**Background**
Road, rail and water authorities mow banks too steep for a ride-on machine. Crews now do it with hand-held cutters, on the slope. They need a radio-controlled tracked mower for tall, dense growth, steered from safe ground. We plan 600 a year.

**Goals**
- Cut a strip 685 mm wide, with the height set by radio from 40 to 110 mm.
- Work up, down and across banks of 45 degrees.
- Travel at 40 m/min or more, also uphill.
- Stand still on a 45 degree bank without power.
- On the stop button or loss of radio, cut drive and engine and hold the machine.
- Run for an hour at full load on one filling.
- Obey the operator from 150 m.

**Constraints**
- At most 1.15 m long, 1.3 m wide and 0.7 m high, ready to work, for the crews' trailers.
- At most 330 kg, and 15 kPa mean ground pressure, for wet banks.
- Blade tips no faster than 96.5 m/s, the usual limit for rotary mowers.
- Use the 452 cc, 9.2 kW petrol engine that the crews' workshops already service. It has a vertical 25.4 mm shaft and four M8 feet on a 180 mm square.
- All electrics at 24 V, to suit the existing 24 V, 2 A charger. Control electrics to IP54.
- Outdoor use in dust, wet grass, stones and hidden stumps.
- The maker is a sheet-metal and welding works. It has no press dies or injection moulds for its own parts. A frame of this size leaves the welding jig within 3 mm either way and is not machined afterwards.

The designer's answer:

**What a 45 degree bank asks**

I take 275 kg as the design mass. The pull along the bank is 275 x 9.81 x sin 45 = 1.91 kN. With 8 % added for rolling it is 2.06 kN. Both tracks share that on a straight climb, and in a turn one track may carry nearly all of it.

For a bump I let one track carry three times its half of the weight: 3 x 1.35 = 4.0 kN.

Climbing also needs a grip coefficient of 1, since tan 45 = 1. Smooth belts cannot give that, so the tracks carry lugs 17 mm high.

**The cutter between the tracks**

A cutting deck ahead of the tracks would mow ground that nothing has flattened. But the deck is 837 mm long and the tracks 925 mm, so in line they pass 1.15 m by far. I put the deck between the tracks. It is 720 mm wide and hangs between side walls 752 mm apart, which leaves 16 mm a side. The machine comes to 1,160 mm over the roller axles. The price is a strip of about 220 mm on each side that stays uncut, most of it rolled flat by the track, so passes must overlap.

Each track is 160 mm wide and rests on 737 mm between its idlers. Mean pressure is 2,698 N / (2 x 737 x 160 mm²) = 11.4 kPa.

**Why the sprocket sits high**

In a flat oval track the sprocket would lie at idler height, and its gearbox would reach 112 mm in from the wall, into the deck. I raise the sprocket to 360 mm, so the track becomes a triangle and the drive clears the deck at every cutting height.

**Driving the tracks**

Hydraulic motors would do the work, but the pump would ride on an engine that moves with the deck, and they need oil and a cooler. Cables only need a slack loop, so each track gets a 24 V, 1,200 W brushless motor.

A motor in line with the sprocket does not fit. Motor, brake and encoder are 216 mm long, and the engine's shroud leaves about 230 mm, with no room for a gearbox. A 40:1 worm reducer turns the motor along the wall.

The track's cords run at a radius of 95.5 mm on the sprocket. A straight climb needs 2.06 kN / 2 x 0.0955 m = 98 N m a side. The motor gives 3.5 x 40 x 0.78 = 109 N m continuously and 220 N m for seconds. A turn on one track needs 197 N m. The continuous figure runs out at about 305 kg, so that is my own mass limit. At 3,300 rpm the track runs 49.5 m/min.

The worm does not lock reliably, so a spring-applied brake of 4 N m sits on each motor. It holds 160 N m at the sprocket against 91 N m.

Peak track pull is 220 / 0.0955 = 2.3 kN, acting 61 mm outside the drive bearing. That bends the 30 mm shaft to 53 MPa at the bearing. Torsion is highest in its 25 mm end inside the gearbox: 220 N m x 16 / (π x 25³) = 72 MPa. The track's own tension and the notches of the keyways are still to be added. The bearing has its own iron housing on the wall.

**Blades straight on the crankshaft**

With the engine fixed to the chassis, a belt would have to follow 100 mm of deck travel. I bolt the engine to the deck instead and put the rotor on its shaft. At 2,600 rpm the tips run at 93 m/s.

A rigid bar blade would pass every stump to the crankshaft. Two blades that swing on hardened bushes give way. Each pulls about 0.35 kg x 0.265 m x 272² = 7 kN, or 83 MPa of shear in the thread of its M12 bolt. Preload and a stump's blow come on top, to be worked out before release. The blades are 42CrMo4, hardened after bending.

The 4 mm steel skirt reaches 10 mm below the blades at the sides and rear, but slopes up over the front 70 mm of each side. Chains close the front and let tall growth in. There is no clutch or blade brake, so the blades coast after a stop. A spring-applied brake on the rotor must stop them within the time that mower standards allow; its torque is to be worked out, and so is its place, as only 24 mm are free between the hub's flange and the deck.

**Lifting the deck level**

Four forked arms of 120 mm carry the deck as a parallelogram. Two tie rods join the front and rear shafts. Deck and engine weigh about 80 kg by estimate: 785 N x 0.12 m = 94 N m. On the shortest lever, 101 mm, that is 0.93 kN. Two self-locking actuators give 3 kN. They use 98 of their 100 mm stroke and lift from 30 to 130 mm in 16 s.

**A frame that is never machined**

Walls, track beams and deck are S235, laser-cut and folded, which needs no dies of their own at 600 a year. The bump load acts 106 mm outside the wall's middle: 4.0 kN x 106 mm = 424 N m. If some 400 mm of the 6 mm wall took it alone, that would be 177 MPa. Two cross tubes and the rear lift axle tie the walls together.

The gap for that axle is 752 mm, give or take 3. An axle cut to fit would often not go in. It is 746 mm long, and 1 mm shims fill what is left at both ends. The front shaft turns on pins bolted to the walls. A tube of 736 mm would leave it only 1 mm of play in all, and it would not go into a frame that is more than 1 mm too narrow there. So the tube is 3 mm shorter, 733 mm, which leaves 1 + 3 - 3 = 1 mm in the narrowest frame. Washers of 1.5 mm take up the rest in wider ones: one at each end in a frame of true width, two in the widest. The rear shaft has the same tube and always one washer at each end, as its axle sets its play.

Idlers, rollers and bearing housings are sand-cast iron, and the sprockets ductile iron. Patterns suit these numbers, and only the working faces, bores and holes are machined. The fuel tank is rotomoulded.

**Power and petrol on a slope**

A belt drives a 28 V, 2 kW alternator at 5,100 rpm. Two 12 V, 20 Ah batteries cover the peaks. A full-speed climb at 45 degrees draws about 2.06 kN x 0.825 m/s / 0.66 = 2.6 kW, more than the alternator gives, so long climbs drain them.

The tank holds about 6.8 litres. A weighted pick-up on a limp hose follows the petrol. The stop circuit opens the contactor, earths the ignition and shuts the fuel valve.

Leads leave the electrics box by glands, run in clips along the walls, and hang in loops to the deck.

**Building and servicing it**

The chassis is welded and coated first. Then come wheels, electrics, drives and lift. The deck goes in from below as one unit with engine and rotor. Tracks, tank and covers follow.

Rollers drop out of open slots, and the front idlers slide 41 mm to tension the tracks. A new alternator belt means taking off the rotor and unbolting the power unit from the deck, which I accept to keep the drive short.

**Check against the brief**

Three changes are still open and not in the model that follows: the brake on the rotor, the rear idlers' place further back and a bigger alternator. All three hold up its release.

- Cut 685 mm, height 30 to 130 mm: met.
- 45 degrees: missed. By the estimated centre of mass, the machine tips backwards at about 50 degrees with the deck up. That is too near for a bump or a jerky start: the rear idlers must move back, as far as the centre of mass, once measured, demands. This takes longer tracks and makes turning harder. Stability, grip and engine lubrication are to be tested, and the engine's maker must allow the tilt.
- Speed: met on the level, 49.5 m/min by calculation. Uphill even 40 m/min takes 2.1 kW, so it lasts only while the batteries make up for the 2 kW alternator. That must grow, and the climb is then to be tested.
- Holding without power: met by the brakes, 160 against 91 N m a side. The tracks' grip is to be tested.
- Stop button: met for drive and engine, missed for the blades, which coast until the rotor has its brake. Their run-down time is then to be measured. Radio loss acts through the receiver's fail-safe and the controller. A hung controller would defeat that, so the receiver also holds a stop relay on the controller board, in series with the stop button, which opens without the controller's help. Both ways are to be tested.
- One hour at full load: about 1.7 hours at an assumed 4 litres an hour, to be tested.
- 150 m range: to be tested.
- Size: met. 1,025 mm long with the deck at either end of its travel, 1,160 wide, 632 high over the fuel cap. Moving the rear idlers back may add 125 mm to the length at most.
- Mass: met at 275 kg. A tally of the pieces comes nearer 295 kg, also within the limit but close to my 305. The rotor brake, the longer tracks and the bigger alternator come on top and may take it past that. At 295 kg a climb already needs about 105 of the motors' 109 N m, so beyond 305 they must be stronger. To be weighed.
- Ground pressure: met, 11.4 kPa, or 12.3 at 295 kg.
- Tip speed: met at the governed 2,600 rpm, 93 m/s. The limit is reached at 2,690 rpm, so each engine's top speed without load is to be checked.
- Given engine and 24 V: met. The mount has the 180 mm square, the hub the 25.4 mm bore, and two 12 V batteries in series suit the charger.
- Tall, dense growth: not shown. At 2,600 rpm the engine gives 27 N m, or 7.4 kW, and the alternator takes its share. What the blades need is to be measured.
- Stones: not shown. Chains and skirt need a thrown-object test, and the skirt's sloped front must come down if stones escape there.
- IP54: to be tested. Foam seals the box on all four sides. At the rear the cover's lip hangs over the edge, but alone it would let dust in.
- Stress in the frame in a bump, and in the deck's rails at a stump: to be measured with strain gauges.

design.py (build123d, millimetres) builds the pieces and their assembly, and ends with product, the parts list, where each made piece names the folder of its shop programs. Its other words: bodies: what moves as one, the first standing still; joins: how the copies of a body hold; joints: a tree, each at 0 in the pose drawn; stops: copies that meet at the end of a range; loops: pins that close a linkage; couples: gears, screws, belts and cables; cables: drawn only; order: each copy with the way it comes from, and how far; show: about six seconds of the product at work; yearly: how many are made in a year; spec: the ratings, loads, sizes and flows of such a product; drives: what moves each axis; tools: tool points with their payload. Part 1 of 5:

FILE: design.py
"""Radio-controlled tracked slope mower: 452 cc engine, 685 mm cut, two 24 V track drives. x is forward, y left, z up."""
from functools import cache
from itertools import combinations
from math import acos, asin, atan2, cos, degrees, hypot, radians, sin, tan

from build123d import *


RIGHT, LEFT = SIDES = (-1, 1)

# ---- Tracks and wheels
TRACK_Y, TRACK_WIDTH, TRACK_LINKS = 485, 160, 35
BAND, LUG, GUIDE, CORD = 17, 17, 24, 5.5  # rubber band, tread lugs, guide teeth, depth of the steel cords
IDLER_R, ROLLER_R = 60, 46
IDLER_X, ROLLER_X = (-373, 364), (-143, 127)  # the cords run 35 x 60 round idlers and sprocket
IDLER_Z, ROLLER_Z = BAND + LUG + IDLER_R, BAND + LUG + ROLLER_R
RIM_IN, RIM_OUT, RIM_DRAFT, WAIST_R, WHEEL_HUB_R, WHEEL_HALF, WHEEL_BORE = 31, 46, 9, 21, 30, 52, 30
WHEEL_BEARING, SEAT_GRIP = (20, 47, 14), 0.012  # 6204-2RS in an M7 seat
BEARING_AT, AXLE_D, JOURNAL_D = 37, 25, 19.97  # the journals are 20 g6 once zinc plated
SEAT_FLOAT = 0.5  # one seat of each wheel is deeper, so that the axle alone spaces the two bearings
SPROCKET_X, SPROCKET_Z = -70, 360
TEETH, ROOT_R, TIP_R, SPROCKET_RIM_R, SPROCKET_WIDTH, TOOTH_TURN = 10, 90, 103, 77, 24, 99
SPOKE_WIDTH, SPOKE_THICK, SPOKE_BLEND, HUB_D, HUB_IN, HUB_OUT, END_WASHER_T = 16, 14, 8, 62, -37, 8, 10

# ---- Track beams
BEAM_T, BEAM_HALF, BEAM_TOP, BEAM_END_R = 5, 63, 148, 40
BEAM_WEB, BEAM_NOTCH, BEAM_NOSE = (-360, 340), (-310, 292), 366
BEAM_IN = BEAM_HALF - BEAM_T
AXLE_HALF, AXLE_THREAD = BEAM_IN - 0.5, 22
TENSION_SLOT, TENSION_Z, TENSION_SCREW, TENSION_OFFSET = (338, 379), 108, 130, 2  # the screw lies off the block's middle, for a spanner beside the beam
BLOCK, BLOCK_Z, LUG_SIZE, LUG_END = (36, 20, 40), 101, (35, 20, 30), 272
LUG_SOCKET = (10.5, 5)  # holds the tip of the tension screw
STUD_END = 95  # roller axles end at the overall width
GUSSET_T, TALL_GUSSET_X, SHORT_GUSSET_X = 6, (-185, -50), (80, 250)

# ---- Chassis
WALL_T, WALL_Y, WALL_FOOT, TAIL_X = 6, 382, 112, -492
WALL_IN = WALL_Y - WALL_T
WALL_TOP = [(335, 379), (87, 472), (-205, 496), (TAIL_X, 425)]
WALL_FLANGES = (38, 55)
FRONT_TUBE, FRONT_TUBE_AT = (30, 3), (387, 231)
MID_TUBE, MID_TUBE_AT = (40, 3), (-315, 440)
DOUBLER_T, DOUBLER_HALF, DOUBLER_Z = 6, 73, (240, 436)  # inside the wall, behind the drive and the tip of the gusset under it
CLIPS, CLIP_T = [(-243, 472), (112, 442), (325, 332), (333, 308)], 1.6
FACE_X, FACE_Z, FACE_LEAN, FACE_T, FACE_FOOT = 512, 385, 30, 3, 250  # the lamp panel

# ---- Track drives
REDUCER_WIDTH, WORM_OFFSET, REDUCER_TILT, REDUCER_FLANGE, REDUCER_RATIO = 106, 63, 16, 95, 40  # worm reducer size 63
REDUCER_Y = WALL_IN - DOUBLER_T - REDUCER_WIDTH / 2
REDUCER_PCD, REDUCER_THREAD, REDUCER_PILOT, HOLLOW_SHAFT = 95, 14, 80, 112  # output face of NMRV 063: M8 holes, spigot 80 h8, hollow shaft 25 H8
SPIGOT_LENGTH, SHAFT_CAP_T = (HOLLOW_SHAFT - REDUCER_WIDTH) / 2, 6
MOTOR_D, MOTOR_LENGTH, MOTOR_FLANGE, MOTOR_PCD, MOTOR_SHAFT = 96, 170, 100, 115, 14
BRAKE_D, BRAKE_LENGTH, BRAKE_PCD, ENCODER_PCD = 87, 36, 72, 32
DRIVE_BEARING, DRIVE_BEARING_Y, DRIVE_SEAL, DRIVE_SEAL_Y = (30, 62, 16), 416, (40, 62, 7), 438  # 6206 and its seal
HOUSING_FLANGE, HOUSING_D, HOUSING_BORE, HOUSING_END = (116, 10), 76, 50, 446
CIRCLIP_GROOVE = (65, 2.15)  # DIN 472
SHAFT_START, SHAFT_COLLAR, SHAFT_IN_D, SHAFT_OUT_D, SHAFT_THREAD = 263, (36, 374), 25, 30, 28
KEY_WIDTH, KEY_HEIGHT, KEY_DEPTH, KEY_HUB_DEPTH = 8, 7, 4, 3.3  # DIN 6885
INNER_KEY, OUTER_KEY = (REDUCER_Y, 50), (470, 36)  # middle and length

# ---- Deck lift
CUT, CUT_LOW, CUT_HIGH = 90, 30, 130
FRONT_SHAFT, REAR_SHAFT = (348, 255), (-300, 235)
ARM, BELL, BELL_LEAN, TIE, TIE_LEAN = 120, 118, 15, 80, 20
LIFT_Y, FORK_GAP, LEVER_T, LEVER_HUB_R, LEVER_EYE_R, PIN_D, PIN_LENGTH = 310, 13, 8, 24, 15, 12, 30
TIE_Y, TIE_WASHER_T, ROD_END_WIDTH, ROD_END_LENGTH, ROD_END_GRIP = 240, 2, 14, 43, 15
LIFT_TUBE, LIFT_HALF, LIFT_BUSH = (30, 4), 366.5, (20, 23, 21.5)
SHIM_WASHER = (20.1, 28, 1.5)  # one at each end of both lift tubes; at the front none to two, as the chassis takes
PIN_COLLAR, PIN_FLATS, PIVOT_D, PIVOT_THREAD, LIFT_JOURNAL, THRUST_WASHER = 6, 30, 19.94, 26, 35, (21, 37, 3)
SHIM_T, SHIMS, SHIM_TAB, SHIM_TAB_R = 1, 3, 40, 8  # the nominal pack between each wall and the lift axle
LIFT_AXLE_HALF = WALL_IN - SHIMS * SHIM_T
ACTUATOR_AT, ACTUATOR_SLEEVE, ACTUATOR_BARREL, BRACKET_X, BRACKET_T = (48, 452), 92, 204, 10, 6
BRACKET_HALF, BRACKET_RIB = 19.5, (54, 41)  # the rib's length on the wall and on the bracket

# ---- Deck and rotor
DECK_T, DECK_Z, SKIRT_Z = 4, 160, 80
SKIRT_INSET = 2  # the flaps end so near the corners that a root gap is left for the weld
DECK_EDGE = [(517, 174), (390, 360), (-109, 360), (-320, 149)]
CURTAIN_Z, CURTAIN_CORNER, CURTAIN_END = 148.5, (505, 172), (399, 328)
FRONT_EYES, CORNER_EYES = (-160, -54, 54, 160), (96, 188)  # across the front; from the corner along each slant
STRAND_PITCH, ROD_D, ROD_RUN, ROD_BEND_R, EYE_BORE = (17.6, 18.5), 5, 212, 10, 6
ROD_THREAD, CHAIN_SPACER = 10, (6, 9, 14)
FRONT_STRANDS, CORNER_STRANDS, CHAIN_LINKS, CHAIN_WIRE, CHAIN_PITCH = 20, 11, 4, 3, 26
RAIL_T, FLAP_T, STRIP_T, FLAP_HALF, FLAP_SCREW_Z = 10, 5, 3, 140, 130
RAIL_TABS, RAIL_TAB, TAB_PLAY = (-100, 200), 40, 0.4  # the rails stand in slots of the deck for welding
MOUNT_T, MOUNT_Z, MOUNT_HALF, MOUNT_FOOT, MOUNT_X = 5, 200, 115, 160, (-280, 175)
ROTOR_X, CUT_WIDTH, BLADE_PIVOT, BLADE_T, BLADE_WIDTH = 40, 685, 215, 5, 60
CARRIER_Z, CARRIER_T, HUB_PILOT, HUB_BOLTS, HUB_FLANGE, HUB_WASHER_T = 110, 10, 36, 36, (98, 12), 12
CRANK_D, CRANK_KEY, CRANK_BOLT, CRANK_SHOULDER, CRANK_END, ENGINE_FEET = 25.4, 6.35, 11.11, 190, 124, 180  # 1 in crankshaft, 7/16-20 UNF
BELT_Z, BIG_PULLEY, SMALL_PULLEY, BELT_OVER = 178, 140, 71, 3.3  # V-belt section A, pitch diameters
GROOVE, RIM_HALF, SMALL_PULLEY_HALF = (6.5, 11, 40), 9.5, 10.5  # the groove's half width, depth and angle
ALTERNATOR_X, ALTERNATOR_Z, ALTERNATOR_FEET, ALTERNATOR_SHAFT, PULLEY_WASHER_T = -188, MOUNT_Z + MOUNT_T, 90, 17, 5
SLIDE_X, SLIDE_HALF, SLIDE_LIP, SLIDE_SLOTS, MOUNT_WINDOW = (-65, 75), 101, 32, (63, 176), (150, 110)  # the alternator slides on a plate to tension the belt
SLIDE_TRAVEL = (-25, 20)  # back to take the belt up, forward to fit it
JACK_Y, JACK_Z, JACK_SCREW, JACK_LUG = -72, 221, 60, (10, 30, 32)
EXHAUST_AT, TAIL_PIPE, TAIL_PIPE_Z, TAIL_FLANGE_T, TAIL_BOLTS, TAIL_HOLE = (270, 142), (35, 1.5), (140, 240), 3, 84, 56
CRANK_KEYWAY, ALTERNATOR_KEYWAY = (CRANK_KEY, 3), (5, 2.3)  # width and depth in the hub

# ---- Nose, grille and lamps
SKIN_T = 2
HINGE_X, HINGE_Z, HINGE_Y, KNUCKLE_R, LEAF_T, LEAF_HALF, HINGE_HOLES = 445, 433, 156, 4, 5, 30, (14, 16)
NOSE_SLOPE, NOSE_LENGTH, NOSE_REAR_Y, NOSE_FRONT_Y, NOSE_TIP, NOSE_HEEL_X = 18.5, 79, 285, 274, (476, 328), 350
NOSE_SCREWS_AT = [(348, 357), (436, 314)]
GRILLE_TOP, GRILLE_CREASE, GRILLE_CHIN, GRILLE_APEX = (189, 388), (178, 354), (471, 223, 244), (339, 252)
GRILLE_SCREWS_AT = [(130, 376), (338, 277)]
SLOTS, SLOT_WIDTH, SLOT_TOP, SLOT_FOOT = 8, 14, (148, 20), (173, 96)  # outermost slot: y, and distance below the crease
LAMP_AT, LAMP_SLANT, LENSES, LENS_PITCH, LENS_D, LENS_PROUD = (317, 349), 50, 6, 12, 11, 5
BEZEL = (92, 18, 4)

# ---- Hood
HOOD_OPEN, HOOD_SLOPE, HOOD_T, HOOD_CREASE, LEDGE_X = 70, 33, 3, 62, 345
HOOD_TUBE, RAIL_START, RAIL_SPLAY, RAIL_BEND_R = (25, 2), (437, 237, 433.4), 12.5, 75
RAIL_LEGS = ((85, 32), (400, 10))  # straight length and slope
CROSS_TUBE_Z, TAB_T = 542.5, 3
REAR_TAB, REAR_TAB_FOOT, STOP_SCREW = (435, 502), 491, (470, 507)  # along the rail from its front end; height
MID_TAB, MID_TAB_FOOT, STRUT_BALL = (242, 286), 453, (270, 463)
STRUT_FOOT, LUG_IN, LUG_T, STUD_RISE, STRUT_TUBE = (45, 416), 17, 6, 11, 175
COWL_Z, COWL_X, COWL_TOP_Y, COWL_SIDE, COWL_EDGE_Z, COWL_FOOT = 594, (-240, -62), (228, 284), 61, 555, 533
FIN_T, FIN_X, FIN_PITCH, CARRIER_STRIP = 3, (373, -55), (34, 48.6), (24, 3)
FIN_SHOULDER = 85
FIN_TOPS = [(497, 566, 598, 617), (496, 564, 597, 616), (495, 561, 594, 613), (493, 556, 588, 609), (491, 546, 576, 602), (488, 526, 553, 588)]  # front, shoulder, middle, rear; from the middle fin outward
LATCH_X, KEEPER_Z, LATCH_OPEN = -85, 543, 45

# ---- Tank, rear cover and electrics box
TANK_X, TANK_Z, TANK_STEP_X, TANK_HALF, TANK_WALL, TANK_R = (-288, -130), (400, 570), -224, 205, 4, 12  # 7 litres
TANK_GAP, TANK_PAD, PAD_Y, PAD_Z, SHELF_LIPS = 4, (60, 20, 6), 70, 424, (40, 55)  # the moulding's scatter and swell go into foam pads
FILLER_X, NECK_D, NECK_SPIGOT, NECK_TOP, CAP_D, CAP_Z = -181, 50, 46, 622, 68, (602, 632)
OUTLET_Z, OUTLET_D, OUTLET_BARB, OUTLET_NIPPLE, PICKUP_D, PICKUP_Y, VALVE_AT = 545, 14, 18, (22, -19), 20, 110, (-160, 420)
SWITCH_DEPTH, COIL_AT, COIL_R = 36, (-455, 416), 26  # the spare length of the rear cover's leads lies on the batteries
COVER_Z, COVER_FRONT, COVER_REAR_Y, COVER_WING, COVER_SCREW = 438, (-246, 288, 527), 362, (431, -324), (-377, 435)
BOX_T, BOX_FRONT, BOX_HALF, BOX_FLOOR, BOX_EARS, GASKET_T, GASKET_SQUEEZE = 3, -335, 250, 232, (352, 424), 6, 1.6
BATTERY, BATTERY_AT, BATTERY_BOLT_Y, BAR_T = (77, 181, 167), (-447.5, 90.7), 194, 4
PLATE_T, PLATE_Z, PLATE_HALF, PLATE_HOLES = 5, (242, 360, 448), (240, 124), (77, (256, 352))
DRIVER_AT, GEAR_Z, BOARD_Z, BOARD, BOARD_HOLES, STANDOFF, STANDOFF_STUD = (160, 300), 405, 300, (140, 100, 1.6), (130, 90), 10, 4
GEAR_HIGH, POWER_STUD = 44, (6, 14)  # drivers, breakers and contactor
DRIVER_STUDS, BREAKER_STUDS, CONTACTOR_STUDS = [(0, 25), (0, -25)], [(0, 15), (0, -15)], [(14, -15), (-14, -15)]  # plus and minus, or in and out
PLUGS = {"right loom": (50, 38), "engine": (27, 38), "supply": (8, 38), "contactor": (-9, 38), "stop": (-25, 38), "left loom": (-48, 38),
         "right driver": (48, -41), "fan": (28, -41), "meter": (14, -41), "receiver": (-28, -41), "left driver": (-48, -41)}  # on the board
GLAND_Y, GLAND_Z, GLAND_D, GLAND_LENGTH = (146, 186, 226), 383, 25, (-11, 34)  # for the engine or alternator, the motor and the loom of each side
FAN_AT, FAN_HOLES = (-445, 320), 66

# ---- Screws: across flats or head diameter, and height
HEXAGONS = {6: (10, 4), 8: (13, 5.3), 10: (16, 6.4), CRANK_BOLT: (15.9, 7.1), 12: (18, 7.5)}  # ISO 4017
BUTTONS = {3: (5.7, 1.65), 4: (7.6, 2.2), 5: (9.5, 2.75), 6: (10.5, 3.3)}  # ISO 7380
CAPS = {3: 5.5, 4: 7, 6: 10, 8: 13}  # ISO 4762
LOCK_NUTS = {5: (8, 4.7, 6.2), 6: (10, 5.2, 7), 8: (13, 6.8, 9.2), 10: (16, 8.4, 11.4), 12: (18, 10.8, 14.4), 16: (24, 14.8, 19.6)}  # ISO 7040
COUNTERSINK = (13.4, 3.72)  # ISO 10642, M6
CLINCH = {4: (5.4, 7.9, 2), 5: (6.4, 8.7, 2), 6: (8.7, 11, 4)}  # self-clinching nuts: hole, body and its height
RIVET_NUTS = {4: (6, 9, 1, 5.5, 10), 6: (9, 13, 1.5, 7.5, 14)}  # hole, head and its height, start and end of the thread
CLEAR = {3: 3.4, 4: 4.5, 5: 5.5, 6: 6.6, 8: 9, 10: 11, 12: 13}
UP = (Align.CENTER, Align.CENTER, Align.MIN)


# ======================================================================================== features
def polar(length, angle):
    return length * cos(radians(angle)), length * sin(radians(angle))


def seat(at, axis, x=None):
    """Where a part bears: its own z points along axis."""
    return Location(Plane(origin=at, x_dir=x, z_dir=axis))


def behind(place, depth):
    """The seat on the far side of the work, facing the other way."""
    return place * Pos(0, 0, -depth) * Rot(180, 0, 0)


def ends(place, half):
    return [place * Pos(0, 0, half), behind(place, half)]


def upright(x, y, z):
    """A flat piece stood along the machine: its own y is up."""
    return Pos(x, y, z) * Rot(90, 0, 0)


def sideways(x, y, z):
    """A seat that faces outward on its side of the machine."""
    return seat((x, y, z), (0, 1 if y > 0 else -1, 0), (1, 0, 0))


def point(place, x=0, y=0, z=0):
    return (place * Pos(x, y, z)).position


def flipped(corners):
    return [(x, -y, *rest) for x, y, *rest in corners]


def both_sides(half):
    return [*half, *reversed(flipped(half))]


def level(a, b, x):
    """Height at x of the line through two (x, z)."""
    return a[1] + (b[1] - a[1]) * (x - a[0]) / (b[0] - a[0])


def lap(*wheels):
    """The taut line round circles (x, y, radius), given anticlockwise."""
    pairs = list(zip(wheels, wheels[1:] + wheels[:1]))
    leave = [degrees(atan2(b[1] - a[1], b[0] - a[0]) - acos((a[2] - b[2]) / hypot(b[0] - a[0], b[1] - a[1]))) for a, b in pairs]
    edges = []
    for (a, b), start, end in zip(pairs, leave[-1:] + leave, leave):
        rim = lambda wheel, angle: Vector(wheel[:2]) + Vector(polar(wheel[2], angle))
        edges += [Edge.make_three_point_arc(rim(a, start), rim(a, start + (end - start) % 360 / 2), rim(a, end)), Edge.make_line(rim(a, end), rim(b, end))]
    return Wire(edges)


def facet(corners):
    """A flat face through corners (x, y, z); a fourth number rounds that corner."""
    face = Face(Wire.make_polygon([Vector(*c[:3]) for c in corners]))
    for c in corners:
        if len(c) == 4:
            face = face.fillet_2d(c[3], [face.vertices().sort_by_distance(c[:3])[0]])
    return face


def outline(*corners):
    """The same on the XY plane: (x, y) or (x, y, radius)."""
    return facet([(x, y, 0, *r) for x, y, *r in corners])


def turned(*corners, mode=Mode.ADD):
    """Revolves a half section (radius, z) about z; a third number chamfers that corner."""
    points = []
    for before, c, after in zip(corners[-1:] + corners, corners, corners[1:] + corners[:1]):
        at = Vector(c[0], 0, c[1])
        points += [at + (Vector(o[0], 0, o[1]) - at).normalized() * c[2] for o in (before, after)] if len(c) == 3 else [at]
    return revolve(Face(Wire.make_polygon(points)), Axis.Z, mode=mode)


def holes(places, d, depth=8):
    with Locations(*places):
        Hole(d / 2, depth)


def tapped(places, d, pitch, depth):
    """Blind threads; the core hole runs three pitches further."""
    holes(places, d, depth)
    holes(places, round(d - pitch - 0.01, 1), depth + 3 * pitch)


def rod(d, start, end, mode=Mode.ADD):
    way = Vector(end) - Vector(start)
    with Locations(seat(start, way)):
        Cylinder(d / 2, way.length, align=UP, mode=mode)


def block(x, y, z, round_by=0, along=Axis.Z, mode=Mode.ADD):
    """A box between two values on each axis, with its edges along one axis rounded."""
    box = Solid.make_box(x[1] - x[0], y[1] - y[0], z[1] - z[0], Plane((x[0], y[0], z[0])))
    add(box.fillet(round_by, box.edges().filter_by(along)) if round_by else box, mode=mode)


def slot(place, a, b, width, depth=8):
    """A round-ended slot from a to b on the face at place."""
    extrude(place * Face(lap((*a, width / 2), (*b, width / 2))), depth, both=True, mode=Mode.SUBTRACT)


def hinge_notches(leaves):
    """The knuckles come up between nose and hood."""
    for leaf in leaves:
        with Locations(leaf):
            Box(2 * KNUCKLE_R + 2, 2 * LEAF_HALF + 2, 14, mode=Mode.SUBTRACT)


def hexagon(flats, z0, z1):
    """A hexagon with its corners turned off at both faces."""
    corner = flats / 2 / cos(radians(30))
    edge = min((corner - flats / 2) * 0.8, (z1 - z0) / 3)
    prism = Solid.extrude(outline(*[polar(corner, 60 * k) for k in range(6)]).moved(Pos(0, 0, z0)), (0, 0, z1 - z0))
    rim = [(0, z0), (flats / 2 - 0.05, z0), (corner + 0.05, z0 + edge), (corner + 0.05, z1 - edge), (flats / 2 - 0.05, z1), (0, z1)]
    add(prism & Solid.revolve(facet([(r, 0, z) for r, z in rim]), 360, Axis.Z))


def keyway(bore, width, depth, z0, z1):
    block((0, bore / 2 + depth), (-width / 2, width / 2), (z0, z1), mode=Mode.SUBTRACT)


def flange(a, b, way, inset=0, slant=0, radius=0):
    """The facet that stands off the edge a-b by way, set in from both ends, with its free corners drawn in by slant."""
    a, b, way = Vector(*a[:3]), Vector(*b[:3]), Vector(way)
    along = (b - a).normalized()
    a, b = a + along * inset, b - along * inset
    return [tuple(b), tuple(a), *[(*p, radius) if radius else tuple(p) for p in (a + way + along * slant, b + way - along * slant)]]


def folded(t, r, *facets, corners=()):
    """Sheet of thickness t behind flat facets, bent to the inside radius r wherever two share an edge, with reliefs.
    The first facet runs anticlockwise seen from outside; each further one joins an earlier one. corners: where several bends meet in a relief hole."""
    rings = [[Vector(*c[:3]) for c in f] for f in facets]
    faces, bends = [facet(f) for f in facets], []
    sides = lambda ring: zip(ring, ring[1:] + ring[:1])
    normal = lambda ring: sum((a.cross(b) for a, b in sides(ring)), Vector()).normalized()
    for i, j in sorted(combinations(range(len(facets)), 2), key=lambda pair: pair[1]):
        for (a, b), (c, d) in ((p, q) for p in sides(rings[i]) for q in list(sides(rings[j]))):
            way = (b - a).normalized()
            spans = [(0, (b - a).length), sorted((p - a).dot(way) for p in (c, d))]
            start, end = max(s[0] for s in spans), min(s[1] for s in spans)
            if end - start < t or any((p - a).cross(way).length > 0.001 for p in (c, d)):
                continue
            if (d - c).dot(way) > 0:
                rings[j].reverse()
            inward = normal(rings[i]).cross(way), way.cross(normal(rings[j]))
            angle, ridge = normal(rings[i]).get_angle(normal(rings[j])), normal(rings[i]).dot(inward[1]) < 0
            setback = (r + t * ridge) * tan(radians(angle / 2))
            for k, across, span in zip((i, j), inward, spans):
                strip = lambda u, v, depth: facet([tuple(a + way * p + across * q) for p, q in ((u, -1), (v, -1), (v, depth), (u, depth))])
                reliefs = [strip(u, u + t, setback + t / 2) for u, room in ((start - t, start - span[0]), (end, span[1] - end)) if room > t + 0.01]
                faces[k] = faces[k].cut(strip(start - t, end + t, setback), *reliefs).faces().sort_by(SortBy.AREA)[-1]
            bends.append((i, j, a, way, inward, setback, angle, ridge, start, end))
            break
    for corner in corners:
        faces = [face.cut(Face(Wire.make_circle(3 * t, Plane(corner, z_dir=normal(ring))))).face() if Vector(corner) in ring else face for face, ring in zip(faces, rings)]
    solids = [Solid.extrude(face, normal(ring) * -t) for face, ring in zip(faces, rings)]
    for i, j, a, way, inward, setback, angle, ridge, start, end in bends:
        for k, across in zip((i, j), inward):
            on_line = [(Vector(v) - a).dot(way) for v in faces[k].vertices() if abs((Vector(v) - a).dot(across) - setback) < 0.001]
            start, end = max(start, min(on_line)), min(end, max(on_line))
        out, root = normal(rings[i]), a + inward[0] * setback
        section = facet([tuple(root + way * u - out * v) for u, v in ((start, 0), (end, 0), (end, t), (start, t))])
        solids.append(Solid.revolve(section, angle, Axis(root - out * (r + t), way) if ridge else Axis(root + out * r, -way)))
    add(solids[0].fuse(*solids[1:]) if bends else solids[0])


def tube_section(size, wall):
    square = lambda half, r: outline(*[(x * half, y * half, r) for x, y in ((1, 1), (-1, 1), (-1, -1), (1, -1))])
    return Face(square(size / 2, wall + 1).outer_wire(), [square(size / 2 - wall, 1).outer_wire()])


# ======================================================================================== where things sit
IDLERS = [seat((x, s * TRACK_Y, IDLER_Z), (0, s, 0), (1, 0, 0)) for s in SIDES for x in IDLER_X]
ROLLERS = [seat((x, s * TRACK_Y, ROLLER_Z), (0, s, 0), (1, 0, 0)) for s in SIDES for x in ROLLER_X]
BEARINGS = [end for wheel in IDLERS + ROLLERS for end in ends(wheel, BEARING_AT)]
ROLLER_WASHERS = [end for wheel in ROLLERS for end in ends(wheel, BEAM_HALF)]
REAR_WASHERS = [end for wheel in IDLERS[::2] for end in ends(wheel, BEAM_HALF)]
FRONT_WASHERS = [end for wheel in IDLERS[1::2] for end in ends(wheel, BEAM_HALF + BLOCK[1])]
TENSION_Y, SCREW_Y = [[s * (TRACK_Y + v * (BEAM_HALF + BLOCK[1] / 2 + off)) for s in SIDES for v in (1, -1)] for off in (0, TENSION_OFFSET)]
TENSION_SCREWS = [seat((LUG_END - LUG_SOCKET[1] + TENSION_SCREW, y, TENSION_Z), (1, 0, 0), (0, 0, 1)) for y in SCREW_Y]
TENSION_NUTS = [seat((IDLER_X[1] - BLOCK[0] / 2, y, TENSION_Z), (-1, 0, 0), (0, 0, 1)) for y in SCREW_Y]

DRIVE_AXES = [seat((SPROCKET_X, 0, SPROCKET_Z), (0, s, 0), (-s, 0, 0)) * Rot(0, 0, (180 - 2 * TOOTH_TURN) * (s == LEFT)) for s in SIDES]
REDUCERS = [Pos(SPROCKET_X, s * REDUCER_Y, SPROCKET_Z) * Rot(0, -REDUCER_TILT, 0) for s in SIDES]
MOTOR_SEAT = seat((-REDUCER_FLANGE, 0, WORM_OFFSET), (-1, 0, 0), (0, 0, 1))
MOTORS = [reducer * MOTOR_SEAT * Rot(0, 0, -s * 90) for s, reducer in zip(SIDES, REDUCERS)]  # terminal boxes inboard
HOUSINGS = [reducer * sideways(0, s * (WALL_Y - REDUCER_Y), 0) for s, reducer in zip(SIDES, REDUCERS)]
SHAFT_CAPS = [behind(housing, WALL_T + DOUBLER_T + REDUCER_WIDTH) for housing in HOUSINGS]
HOUSING_HOLES = [Pos(*polar(REDUCER_PCD / 2, 45 + 90 * k)) for k in range(4)]
MOTOR_HOLES = [Pos(*polar(MOTOR_PCD / 2, 45 + 90 * k)) for k in range(4)]
BRAKE_HOLES = [Pos(*polar(BRAKE_PCD / 2, 120 * k)) for k in range(3)]
ENCODER_HOLES = [Pos(0, s * ENCODER_PCD / 2) for s in SIDES]
HOUSING_SCREWS = [housing * hole * Pos(0, 0, HOUSING_FLANGE[1]) for housing in HOUSINGS for hole in HOUSING_HOLES]
CAP_SCREWS = [cap * hole * Pos(0, 0, SHAFT_CAP_T) for cap in SHAFT_CAPS for hole in HOUSING_HOLES[::2]]
MOTOR_SCREWS = [motor * hole * Pos(0, 0, 10) for motor in MOTORS for hole in MOTOR_HOLES]
BRAKE_SCREWS = [motor * hole * Pos(0, 0, MOTOR_LENGTH + BRAKE_LENGTH) for motor in MOTORS for hole in BRAKE_HOLES]
ENCODER_SCREWS = [motor * hole * Pos(0, 0, MOTOR_LENGTH + BRAKE_LENGTH + 10) for motor in MOTORS for hole in ENCODER_HOLES]

ARM_RISE = lambda cut: degrees(asin((cut - (CUT_LOW + CUT_HIGH) / 2) / ARM))
LIFT_RANGE = [ARM_RISE(cut) - ARM_RISE(CUT) for cut in (CUT_LOW, CUT_HIGH)]
ARM_END, BELL_END, TIE_END = polar(ARM, 180 - ARM_RISE(CUT)), polar(BELL, 90 - BELL_LEAN), polar(TIE, 90 - TIE_LEAN)
SHAFTS = (FRONT_SHAFT, REAR_SHAFT)
DECK_PINS, TIE_PINS = [[(x + end[0], z + end[1]) for x, z in SHAFTS] for end in (ARM_END, TIE_END)]
BELL_PIN = (FRONT_SHAFT[0] + BELL_END[0], FRONT_SHAFT[1] + BELL_END[1])
FORK_Y = [s * LIFT_Y + v * (FORK_GAP + LEVER_T) / 2 for s in SIDES for v in SIDES]
LIFT_ENDS = [sideways(x, s * LIFT_HALF, z) for x, z in SHAFTS for s in SIDES]
PIVOT_WASHERS = [end * Pos(0, 0, WALL_Y - LIFT_HALF) for end in LIFT_ENDS]
LIFT_AXLE_ENDS = [end * Pos(0, 0, LIFT_AXLE_HALF - LIFT_HALF) for end in LIFT_ENDS[2:]]
THRUST_WASHERS = [end * Pos(0, 0, -THRUST_WASHER[2]) for end in LIFT_AXLE_ENDS]
SHIM_WASHERS = [end * Pos(0, 0, WALL_IN - PIN_COLLAR - SHIM_WASHER[2] - LIFT_HALF) for end in LIFT_ENDS]  # against the pins' collars, and the thrust washers in line with them
AXLE_SHIMS = [end * Pos(0, 0, k * SHIM_T) for end in LIFT_AXLE_ENDS for k in range(SHIMS)]
LIFT_PINS = [ends(sideways(x, s * LIFT_Y, z), FORK_GAP / 2 + LEVER_T)[(x, z) != DECK_PINS[1]] for x, z in (*DECK_PINS, BELL_PIN, ACTUATOR_AT) for s in SIDES]
ROD_BALLS = [sideways(x, s * TIE_Y, z) for s in SIDES for x, z in TIE_PINS]
TIE_WAY = Vector(FRONT_SHAFT[0] - REAR_SHAFT[0], 0, FRONT_SHAFT[1] - REAR_SHAFT[1])
ROD_ENDS = [seat(ball.position, TIE_WAY * (-1) ** (k + 1), TIE_WAY.cross(Vector(0, 1, 0))) for k, ball in enumerate(ROD_BALLS)]
TIE_LENGTH = TIE_WAY.length - 2 * (ROD_END_LENGTH - ROD_END_GRIP)
ACTUATOR_WAY = Vector(BELL_PIN[0] - ACTUATOR_AT[0], 0, BELL_PIN[1] - ACTUATOR_AT[1])
ACTUATORS = [seat((ACTUATOR_AT[0], s * LIFT_Y, ACTUATOR_AT[1]), ACTUATOR_WAY, Vector(0, 1, 0).cross(ACTUATOR_WAY)) for s in SIDES]
GROMMETS = [seat((BRACKET_X, s * (WALL_IN - 13), ACTUATOR_AT[1]), (1, 0, 0)) for s in SIDES]
STROKE = [(Vector(FRONT_SHAFT) + Vector(polar(BELL, 90 - BELL_LEAN - turn)) - Vector(ACTUATOR_AT)).length - ACTUATOR_WAY.length for turn in LIFT_RANGE]

SLANT = (Vector(CURTAIN_END) - Vector(CURTAIN_CORNER)).normalized()
on_front = lambda y: Pos(CURTAIN_CORNER[0], y, CURTAIN_Z)
on_slant = lambda s, run: Pos(CURTAIN_CORNER[0] + SLANT.X * run, s * (CURTAIN_CORNER[1] + SLANT.Y * run), CURTAIN_Z) * Rot(0, 0, s * degrees(atan2(-SLANT.X, SLANT.Y)))
EYES = [*[on_front(y) for y in FRONT_EYES], *[on_slant(s, run) for s in SIDES for run in CORNER_EYES]]
STRANDS = [*[on_front((k - (FRONT_STRANDS - 1) / 2) * STRAND_PITCH[0]) for k in range(FRONT_STRANDS)], *[on_slant(s, 12.5 + STRAND_PITCH[1] * k) for s in SIDES for k in range(CORNER_STRANDS)]]
STRAND_GAPS = [a * Pos(0, (a.inverse() * b).position.Y / 2) for row in (STRANDS[:FRONT_STRANDS], STRANDS[FRONT_STRANDS:-CORNER_STRANDS], STRANDS[-CORNER_STRANDS:]) for a, b in zip(row, row[1:])]
CHAIN_SPACERS = [gap * Pos(0, CHAIN_SPACER[2] / 2, (ROD_D - CHAIN_SPACER[0]) / 2) * Rot(90, 0, 0) for gap in STRAND_GAPS if all((gap.position - eye.position).length > CHAIN_SPACER[2] / 2 for eye in EYES)]
CURTAIN_NUTS = [on_slant(s, ROD_RUN - ROD_THREAD + 1) * Rot(-s * 90, 0, 0) for s in SIDES]
DOME_NUTS = [eye * Pos(0, 0, DECK_Z - CURTAIN_Z) for eye in EYES]
FLAP_SCREWS = [seat((DECK_EDGE[-1][0] - FLAP_T - STRIP_T, y, FLAP_SCREW_Z), (-1, 0, 0)) for y in (-110, 0, 110)]
MOUNT_BOLTS = [Pos(x, s * (MOUNT_FOOT - 16), DECK_Z + MOUNT_T) for x in (-250, -50, 150) for s in SIDES]
ENGINE, ALTERNATOR, ROTOR = Pos(ROTOR_X, 0, MOUNT_Z), Pos(ALTERNATOR_X, 0, ALTERNATOR_Z), Pos(ROTOR_X, 0, 0)
ENGINE_BOLTS, ALTERNATOR_BOLTS = [[behind(unit * Pos(u * feet / 2, v * feet / 2), MOUNT_T) for u in SIDES for v in SIDES] for unit, feet in ((ENGINE, ENGINE_FEET), (ALTERNATOR, ALTERNATOR_FEET))]
SLIDE_MIDDLE = ALTERNATOR * Pos(sum(SLIDE_TRAVEL) / 2, 0)
SLIDE_BOLTS = [SLIDE_MIDDLE * Pos(u * SLIDE_SLOTS[0] / 2, v * SLIDE_SLOTS[1] / 2) for u in SIDES for v in SIDES]
JACK_STOP = ALTERNATOR_X + SLIDE_X[1] + SLIDE_TRAVEL[1] + 1
JACK, JACK_NUT = [seat((x, JACK_Y, JACK_Z), (-1, 0, 0), (0, 1, 0)) for x in (JACK_STOP - JACK_SCREW, ALTERNATOR_X + SLIDE_X[1] - MOUNT_T)]
EXHAUST, TAIL_HOLES = Pos(*EXHAUST_AT, DECK_Z), [Pos(0, s * TAIL_BOLTS / 2) for s in SIDES]
TAIL_SCREWS, TAIL_NUTS = [EXHAUST * hole * Pos(0, 0, TAIL_FLANGE_T) for hole in TAIL_HOLES], [behind(EXHAUST * hole, DECK_T) for hole in TAIL_HOLES]
BLADES = [Pos(ROTOR_X, s * BLADE_PIVOT, CARRIER_Z) * Rot(0, 0, s * 90) for s in SIDES]
BLADE_PLAY, BUSH_NECK, BUSH_FLANGE = 0.4, 19.9, 4
CARRIER_BOLTS = [behind(Pos(ROTOR_X + s * HUB_BOLTS, 0, CARRIER_Z), 0) for s in SIDES]

FACE_OUT = Vector(cos(radians(FACE_LEAN)), 0, -sin(radians(FACE_LEAN)))
on_face = lambda y, z, proud=0: (FACE_X + (z - FACE_Z) * tan(radians(FACE_LEAN)) + proud / FACE_OUT.X, y, z)
face_seat = lambda y, z, proud=0: seat(on_face(y, z, proud), FACE_OUT, (0, 1, 0))
GRILLE_SCREWS = [face_seat(s * y, z, SKIN_T) for s in SIDES for y, z in GRILLE_SCREWS_AT]
LAMPS = [face_seat(s * LAMP_AT[0], LAMP_AT[1]) * Rot(0, 0, -s * LAMP_SLANT) for s in SIDES]
LAMP_HOLES = [Pos(u * 22, -17) for u in SIDES]
LAMP_SCREWS = [behind(lamp * hole, FACE_T + 5) for lamp in LAMPS for hole in LAMP_HOLES]
NOSE, HOOD = [Pos(HINGE_X, 0, HINGE_Z) * Rot(0, slope, 0) * Pos(0, 0, -KNUCKLE_R) for slope in (NOSE_SLOPE, HOOD_SLOPE)]
LEAVES = [[NOSE * Pos(0, s * HINGE_Y) for s in SIDES], [HOOD * Pos(0, s * HINGE_Y) * Rot(0, 0, 180) for s in SIDES]]
LEAF_HOLES = [Pos(HINGE_HOLES[0], v * HINGE_HOLES[1]) for v in SIDES]
NOSE_LEAF_SCREWS, HOOD_LEAF_SCREWS = [[leaf * hole for leaf in pair for hole in LEAF_HOLES] for pair in LEAVES]
NOSE_SCREWS = [sideways(x, s * (WALL_Y + SKIN_T), z) for s in SIDES for x, z in NOSE_SCREWS_AT]
CLIP_SCREWS = [sideways(x, s * (WALL_Y + CLIP_T * (k > 1)), z) for s in SIDES for k, (x, z) in enumerate(CLIPS)]
CLIP_NUTS = [behind(sideways(x, s * WALL_IN, z), CLIP_T) for s in SIDES for x, z in CLIPS]
P_CLIPS = [seat((x, s * WALL_IN, z), (0, -s, 0), (0, 0, -1)) for s in SIDES for x, z in CLIPS[:2]]
SADDLE_SPAN = Vector(CLIPS[3][0] - CLIPS[2][0], 0, CLIPS[3][1] - CLIPS[2][1])
SADDLES = [seat(Vector(CLIPS[2][0], s * WALL_IN, CLIPS[2][1]) + SADDLE_SPAN / 2, (0, -s, 0), SADDLE_SPAN) for s in SIDES]
STRAP_EYES = [behind(saddle, WALL_T) for saddle in SADDLES]

HOOD_RAILS = [Pos(RAIL_START[0], s * RAIL_START[1], 0) * Rot(0, 0, -s * RAIL_SPLAY) for s in SIDES]  # outer face; -x runs along the rail
on_rail = lambda s, run, inward, z: HOOD_RAILS[s == LEFT] * Pos(-run, -s * inward, z)
rail_inside = lambda x: RAIL_START[1] + (RAIL_START[0] - x) * tan(radians(RAIL_SPLAY)) - HOOD_TUBE[0] / cos(radians(RAIL_SPLAY))
TAB_IN = HOOD_TUBE[1] + 1
STOP_SCREWS, HOOD_STUDS, FRAME_STUDS = [[seat(on_rail(s, run, inward, z).position, polar(1, s * (90 - RAIL_SPLAY)), (0, 0, -1)) for s in SIDES]
                                        for (run, z), inward in ((STOP_SCREW, TAB_IN), (STRUT_BALL, TAB_IN), (STRUT_FOOT, LUG_IN))]
STOP_TABS, STRUT_TABS = [[on_rail(s, 0, TAB_IN + thick / 2, 0) * Rot(90, 0, 0) for s in SIDES] for thick in (TAB_T, LUG_T)]
STRUT_BALLS = [(point(a, z=STUD_RISE), point(b, z=STUD_RISE)) for a, b in zip(FRAME_STUDS, HOOD_STUDS)]
STRUTS = [seat(a, b - a, Vector(0, 1, 0).cross(b - a)) for a, b in STRUT_BALLS]
HINGE_AXIS = Axis((HINGE_X, 0, HINGE_Z), (0, 1, 0))
STRUT_SHUT = (STRUT_BALLS[0][1] - STRUT_BALLS[0][0]).length
STRUT_OPEN = ((STRUT_BALLS[0][1] - HINGE_AXIS.position).rotate(Axis.Y, HOOD_OPEN) + HINGE_AXIS.position - STRUT_BALLS[0][0]).length
LEDGE_Z, CROSS_TOP = point(HOOD, -HOOD_CREASE).Z, CROSS_TUBE_Z + HOOD_TUBE[0] / 2 + RIVET_NUTS[4][2]
CROSS_X, FRONT_STRIP_X = COWL_X[1] + HOOD_TUBE[0] / 2, FIN_X[0] - CARRIER_STRIP[0] / 2 + 2
fin_place = lambda k: Pos(FIN_X[0], k * FIN_PITCH[0], 0) * Rot(0, 0, -degrees(atan2(k * (FIN_PITCH[1] - FIN_PITCH[0]), FIN_X[0] - FIN_X[1]))) * Rot(90, 0, 0)
FRONT_FIN_SCREWS, REAR_FIN_SCREWS = [[Pos(x, k * pitch, z + CARRIER_STRIP[1]) for k in (-4.5, -1.5, 1.5, 4.5)]
                                     for x, pitch, z in ((FRONT_STRIP_X, FIN_PITCH[0], LEDGE_Z), (CROSS_X, FIN_PITCH[1], CROSS_TOP))]
COWL_SPLAY = degrees(atan2(COWL_TOP_Y[1] - COWL_TOP_Y[0], COWL_X[1] - COWL_X[0]))
KEEPERS = [seat((LATCH_X, s * (level(*zip(COWL_X, COWL_TOP_Y), LATCH_X) + COWL_SIDE), KEEPER_Z), (-sin(radians(COWL_SPLAY)), s * cos(radians(COWL_SPLAY)), 0), (0, 0, 1)) for s in SIDES]
LATCH_OUT, LATCH_HOLES = 17, [Pos(0, v * 15) for v in SIDES]
FLANGE_SLOPE = degrees(atan2(WALL_TOP[2][1] - WALL_TOP[1][1], WALL_TOP[1][0] - WALL_TOP[2][0]))
LATCH_FOOT_X = point(KEEPERS[0], z=LATCH_OUT).X - 5
LATCHES = [Pos(LATCH_FOOT_X, point(keeper, z=LATCH_OUT).Y, level(*WALL_TOP[1:3], LATCH_FOOT_X)) * Rot(0, FLANGE_SLOPE, 0) * Rot(0, 0, 90) for keeper in KEEPERS]
LATCH_PIN_Z, LATCH_HEAD_Z = 12, KEEPER_Z + 6 - LATCHES[0].position.Z
KEEPER_SCREWS, LATCH_SCREWS = [[place * hole * Pos(0, 0, 2) for place in pair for hole in LATCH_HOLES] for pair in (KEEPERS, LATCHES)]

COVER_LINE = ((TAIL_X - SKIN_T, COVER_Z), COVER_FRONT[::2])
COVER_SLOPE = degrees(atan2(COVER_FRONT[2] - COVER_Z, COVER_FRONT[0] - COVER_LINE[0][0]))
on_cover = lambda x, y: Pos(x, y, level(*COVER_LINE, x)) * Rot(0, -COVER_SLOPE, 0)
MAIN_SWITCH, STOP_BUTTON, VOLTMETER, SOCKET, AERIAL = on_cover(-378, -218), on_cover(-425, 180), on_cover(-450, 0), on_cover(-440, -110), on_cover(-400, 80)
PANEL_PARTS = [(MAIN_SWITCH, 22), (STOP_BUTTON, 22), (VOLTMETER, 28), (SOCKET, 16), (AERIAL, 10)]  # with their threads
COVER_SCREWS = [*[sideways(COVER_SCREW[0], s * (WALL_Y + SKIN_T), COVER_SCREW[1]) for s in SIDES], *[seat((TAIL_X - SKIN_T, s * 215, 418), (-1, 0, 0)) for s in SIDES]]
CLAMP_Z = MID_TUBE_AT[1] + MID_TUBE[0] / 2 + RIVET_NUTS[6][2]
TANK_STEP_Z, TRAY_X, TRAY_HALF = CLAMP_Z - TANK_GAP, (TANK_X[0] - TANK_GAP, TANK_X[1] + TANK_GAP), TANK_HALF + TANK_GAP
TANK_SCREWS = [Pos(MID_TUBE_AT[0], s * 40, CLAMP_Z + BOX_T) for s in SIDES]
TANK_PADS = [*[seat((x, s * PAD_Y, PAD_Z), (-u, 0, 0), (0, 1, 0)) for u, x in zip(SIDES, TRAY_X) for s in SIDES], *[seat((sum(TRAY_X) / 2, s * TRAY_HALF, PAD_Z), (0, -s, 0), (1, 0, 0)) for s in SIDES],
             seat((TANK_X[0] + 30, 0, CLAMP_Z), (0, 0, -1), (0, 1, 0))]
OUTLET, PICKUP = seat((TANK_X[1], 0, OUTLET_Z), (-1, 0, 0), (0, -1, 0)), seat((FILLER_X, PICKUP_Y, TANK_Z[0] + TANK_WALL + PICKUP_D / 2), (0, -1, 0))
FUEL_VALVE, VALVE_HOLES = seat((TRAY_X[1] + BOX_T, *VALVE_AT), (1, 0, 0), (0, 1, 0)), [Pos(u * 22, 0) for u in SIDES]
VALVE_SCREWS = [FUEL_VALVE * hole * Pos(0, 0, 4) for hole in VALVE_HOLES]
FLOOR_Z = BOX_FLOOR + BOX_T
BATTERY_BOLTS = [Pos(BATTERY_AT[0], s * BATTERY_BOLT_Y, FLOOR_Z + BATTERY[2] + BAR_T) for s in SIDES]
PLATE_X = BOX_FRONT - BOX_T
on_plate = lambda y, z: seat((PLATE_X - PLATE_T, y, z), (-1, 0, 0), (0, -1, 0))
DRIVERS, BOARD_SEAT = [on_plate(s * DRIVER_AT[0], DRIVER_AT[1]) for s in SIDES], on_plate(0, BOARD_Z)
FUSE_BOX, *BREAKERS, RECEIVER, CONTACTOR = [on_plate(y, GEAR_Z) for y in (-105, -62, 62, 105, 0)]
DRIVER_HOLES, GEAR_HOLES = [Pos(u * 68, v * 35) for u in SIDES for v in SIDES], [Pos(0, v * 32) for v in SIDES]
GEAR_SCREWS = [place * hole * Pos(0, 0, 4) for places, pattern in ((DRIVERS, DRIVER_HOLES), ([CONTACTOR, *BREAKERS, RECEIVER, FUSE_BOX], GEAR_HOLES)) for place in places for hole in pattern]
STANDOFFS = [BOARD_SEAT * Pos(u * BOARD_HOLES[0] / 2, v * BOARD_HOLES[1] / 2) for u in SIDES for v in SIDES]
PLATE_SCREWS = [seat((BOX_FRONT, s * PLATE_HOLES[0], z), (1, 0, 0)) for s in SIDES for z in PLATE_HOLES[1]]
GLANDS = [seat((BOX_FRONT, s * y, GLAND_Z), (1, 0, 0), (0, 0, 1)) for s in SIDES for y in GLAND_Y]
VENTS = [sideways(FAN_AT[0], s * BOX_HALF, FAN_AT[1]) for s in SIDES]
VENT_HOLES = [Pos(u * FAN_HOLES / 2, v * FAN_HOLES / 2) for u in SIDES for v in SIDES]
VENT_SCREWS = [vent * hole * Pos(0, 0, 8) for vent in VENTS for hole in VENT_HOLES]

WALL_NUTS = [behind(screw, SKIN_T + WALL_T) for screw in (*NOSE_SCREWS[:2], COVER_SCREWS[0], *NOSE_SCREWS[2:], COVER_SCREWS[1])]

BOX_NUTS, PLATE_NUTS, SLIDE_NUTS, GRILLE_NUTS, FIN_NUTS, KEEPER_NUTS = [[behind(screw, depth) for screw in screws] for screws, depth in (
    (COVER_SCREWS[2:], SKIN_T + BOX_T), (PLATE_SCREWS, BOX_T + PLATE_T), (SLIDE_BOLTS, 2 * MOUNT_T), (GRILLE_SCREWS, SKIN_T + FACE_T), (FRONT_FIN_SCREWS, CARRIER_STRIP[1] + HOOD_T), (KEEPER_SCREWS, 2 + SKIN_T))]
FIN_RIVET_NUTS, TANK_RIVET_NUTS = [[screw * Pos(0, 0, -depth) for screw in screws] for screws, depth in ((REAR_FIN_SCREWS, CARRIER_STRIP[1] + RIVET_NUTS[4][2]), (TANK_SCREWS, BOX_T + RIVET_NUTS[6][2]))]


# ======================================================================================== chassis: S235, MIG welded, black powder
@cache
def make_right_wall():
    edge = [(-350, WALL_FOOT), (330, WALL_FOOT), (376, 167), on_face(0, 216)[::2], on_face(0, 322)[::2], *WALL_TOP, (TAIL_X, BOX_EARS[0]), (-385, 255), (-385, 150)]
    top = [(x, -WALL_Y, z) for x, z in WALL_TOP]
    with BuildPart() as wall:
        folded(WALL_T, WALL_T, [(x, -WALL_Y, z) for x, z in edge], *[flange(a, b, (0, width, 0), inset=2, radius=4) for a, b, width in zip(top, top[1:], WALL_FLANGES)])
        holes(HOUSINGS[:1], REDUCER_PILOT + 0.5)
        holes([HOUSINGS[0] * hole for hole in HOUSING_HOLES], CLEAR[8])
        holes(PIVOT_WASHERS[::2], CLEAR[12])
        holes(CLIP_SCREWS[:4], CLEAR[6], 2 * WALL_T)
        holes(WALL_NUTS[:3], CLINCH[6][0], WALL_T)
        holes(LATCH_SCREWS[:2], 4)
    return wall.part


def make_left_wall():
    with BuildPart() as wall:
        add(make_right_wall())
        mirror(about=Plane.XZ, mode=Mode.REPLACE)
    return wall.part


def make_drive_doubler():
    """Its bore centres the reducer's spigot from inside and the bearing housing's pilot from outside."""
    with BuildPart() as doubler:
        extrude(outline(*[(u * DOUBLER_HALF, z - SPROCKET_Z, 20) for u, z in zip((-1, 1, 1, -1), sorted(2 * DOUBLER_Z))]), DOUBLER_T / 2, both=True)
        Hole(REDUCER_PILOT / 2 + 0.01)
        holes([Rot(0, 0, REDUCER_TILT) * hole for hole in HOUSING_HOLES], CLEAR[8])
    return doubler.part


def make_track_beam():
    low, flank = IDLER_Z - BEAM_END_R, BEAM_TOP - 2 * BEAM_T - 4
    side = [(BEAM_WEB[0], BEAM_TOP), (BEAM_WEB[0], flank), (IDLER_X[0], flank), (IDLER_X[0], low), (BEAM_NOSE, low), (BEAM_NOSE, flank), (BEAM_WEB[1], flank), (BEAM_WEB[1], BEAM_TOP)]
    with BuildPart() as beam:
        folded(BEAM_T, BEAM_T, both_sides([(x, BEAM_HALF, BEAM_TOP) for x in BEAM_WEB[::-1]]), *[[(x, s * BEAM_HALF, z) for x, z in side] for s in SIDES])
        for s in SIDES:
            for x in (IDLER_X[0], BEAM_NOSE):
                rod(2 * BEAM_END_R, (x, s * BEAM_IN, IDLER_Z), (x, s * BEAM_HALF, IDLER_Z))
        for x in ((BEAM_WEB[0] - 10, BEAM_NOTCH[0]), (BEAM_NOTCH[1], BEAM_WEB[1] + 10)):  # room for the idlers
            block(x, (-RIM_OUT - 2, RIM_OUT + 2), (flank, BEAM_TOP + 1), 4, mode=Mode.SUBTRACT)
        holes([upright(IDLER_X[0], 0, IDLER_Z)], CLEAR[10], BEAM_HALF)
        holes([upright(-229, 0, 75)], 6.6, BEAM_HALF)
        slot(upright(0, 0, IDLER_Z), (TENSION_SLOT[0], 0), (TENSION_SLOT[1], 0), CLEAR[10], BEAM_HALF)
        for x in ROLLER_X:  # open below, so that a roller drops out
            slot(upright(x, 0, 0), (0, ROLLER_Z), (0, 0), 16.4, BEAM_HALF)
    return beam.part


def make_gusset(low, curve):
    """Between wall and beam; its own x runs out from the wall."""
    gap, foot = TRACK_Y - BEAM_HALF - WALL_Y, curve[0][0]
    with BuildPart() as gusset:
        extrude(outline((0, low), (gap, low), (gap, BEAM_TOP), (foot, BEAM_TOP), *curve, (0, curve[-1][1])), GUSSET_T / 2, both=True)
    return gusset.part


def make_tall_gusset():
    return make_gusset(WALL_FOOT + 3, [(104, 180, 40), (50, 232, 60), (50, 272, 20), (14, 298)])


def make_short_gusset():
    return make_gusset(TENSION_Z + LUG_SIZE[2] / 2 + 5, [(104, 160, 8), (45, 178, 30), (12, 225)])


def make_cross_tube(size, wall):
    with BuildPart() as tube:
        extrude(Plane.XZ * tube_section(size, wall), WALL_IN, both=True)
    return tube.part


def make_front_tube():
    return make_cross_tube(*FRONT_TUBE)


def make_middle_tube():
    with BuildPart() as tube:
        add(make_cross_tube(*MID_TUBE))
        holes([Pos(0, screw.position.Y, MID_TUBE[0] / 2) for screw in TANK_SCREWS], RIVET_NUTS[6][0])
    return tube.part


def make_tension_lug():
    with BuildPart() as lug:
        Box(*LUG_SIZE)
        holes([seat((LUG_SIZE[0] / 2, TENSION_OFFSET, 0), (1, 0, 0))], *LUG_SOCKET)
    return lug.part


def make_tension_block():
    with BuildPart() as slider:
        Box(*BLOCK)
        holes([upright(0, 0, IDLER_Z - BLOCK_Z)], 10.5, BLOCK[1])
        holes([seat((0, TENSION_OFFSET, TENSION_Z - BLOCK_Z), (1, 0, 0))], 10, BLOCK[0])
    return slider.part


def make_actuator_bracket():
    half, reach, relief = BRACKET_HALF, WALL_IN - LIFT_Y, 6
    x, y = ACTUATOR_AT[0] - BRACKET_X, -BRACKET_T / 2
    web = [(0, y, -half), (0, y, half), (0, reach - relief, half), (0, reach, half - relief), (0, reach, relief - half), (0, reach - relief, -half)]
    with BuildPart() as bracket:
        folded(BRACKET_T, 8, web, [(0, y, -half), (18, y, -half), (x + 14, y, -13, 8), (x + 14, y, 13, 8), (18, y, half), (0, y, half)])
        holes([upright(x, 0, 0)], PIN_D)
        holes([seat((0, reach - 13, 0), (1, 0, 0))], 15)  # for the lamp and actuator leads
    return bracket.part


def make_bracket_rib():
    """In the corner between wall and actuator bracket."""
    along, across = BRACKET_RIB
    with BuildPart() as rib:
        extrude(outline((0, 0), (along, 0), (along, BRACKET_T), (BRACKET_T, across), (0, across)), BRACKET_T / 2, both=True)
    return rib.part


def make_lamp_panel():
    under = NOSE * Pos(0, 0, -SKIN_T)
    brow = Axis(under.position, point(under, 1) - under.position).intersect(Plane(face_seat(0, FACE_Z)))
    half = [(268, brow.Z), (WALL_IN, 326), (WALL_IN, FACE_FOOT + 4), (GRILLE_APEX[0] - 4, FACE_FOOT + 4), (GRILLE_CREASE[0] - 4, GRILLE_CREASE[1] + 2, 10)]
    face = both_sides([(*on_face(y, z), *r) for y, z, *r in half])
    with BuildPart() as panel:
        folded(FACE_T, FACE_T, face[::-1], flange(face[0], face[-1], point(under, 3) - brow, radius=5))
        holes(GRILLE_NUTS, CLINCH[5][0], 4)
        holes([screw * Pos(0, 0, -4) for screw in NOSE_LEAF_SCREWS], CLEAR[5], 6)
        hinge_notches(LEAVES[0])
        holes([screw * Pos(0, 0, -4) for screw in LAMP_SCREWS], 3, 6)
        for s, lamp in zip(SIDES, LAMPS):
            slot(lamp, (-LENS_PITCH * (LENSES - 1) / 2, 0), (LENS_PITCH * (LENSES - 1) / 2, 0), LENS_D + 2.6, 4)
            slot(face_seat(0, 380), (s * 246, 5), (s * 278, -6), 5, 4)  # vent under the nose's corner
    return panel.part


def make_strut_lug():
    """Stands between the front tube and the lamp panel's flange, parallel to the hood rail, and bows round the tie crank's swing."""
    flange_line = [tuple(point(NOSE, run, 0, -SKIN_T - FACE_T))[::2] for run in (0, 1)]
    top = [(u, level(*flange_line, on_rail(LEFT, -u, LUG_IN, 0).position.X)) for u in (60, 24)]
    u, z, foot = -STRUT_FOOT[0], STRUT_FOOT[1], FRONT_TUBE_AT[1] + FRONT_TUBE[0] / 2
    leg = [(4, 365, 10), (0, 318, 20), (-33, 268, 20), (-51, foot), (-35, foot), (-21, 250, 10), (23, 300, 30), (48, 380, 30)]
    with BuildPart() as lug:
        extrude(outline(*top, (12, 401, 10), (-18, 401, 10), (u + 7, z + 7), (u - 8, z - 6), (-26, 372, 15), *leg), LUG_T / 2, both=True)
        with Locations((u, z)):
            Cylinder(11, LUG_T)
            Hole(3)
    return lug.part
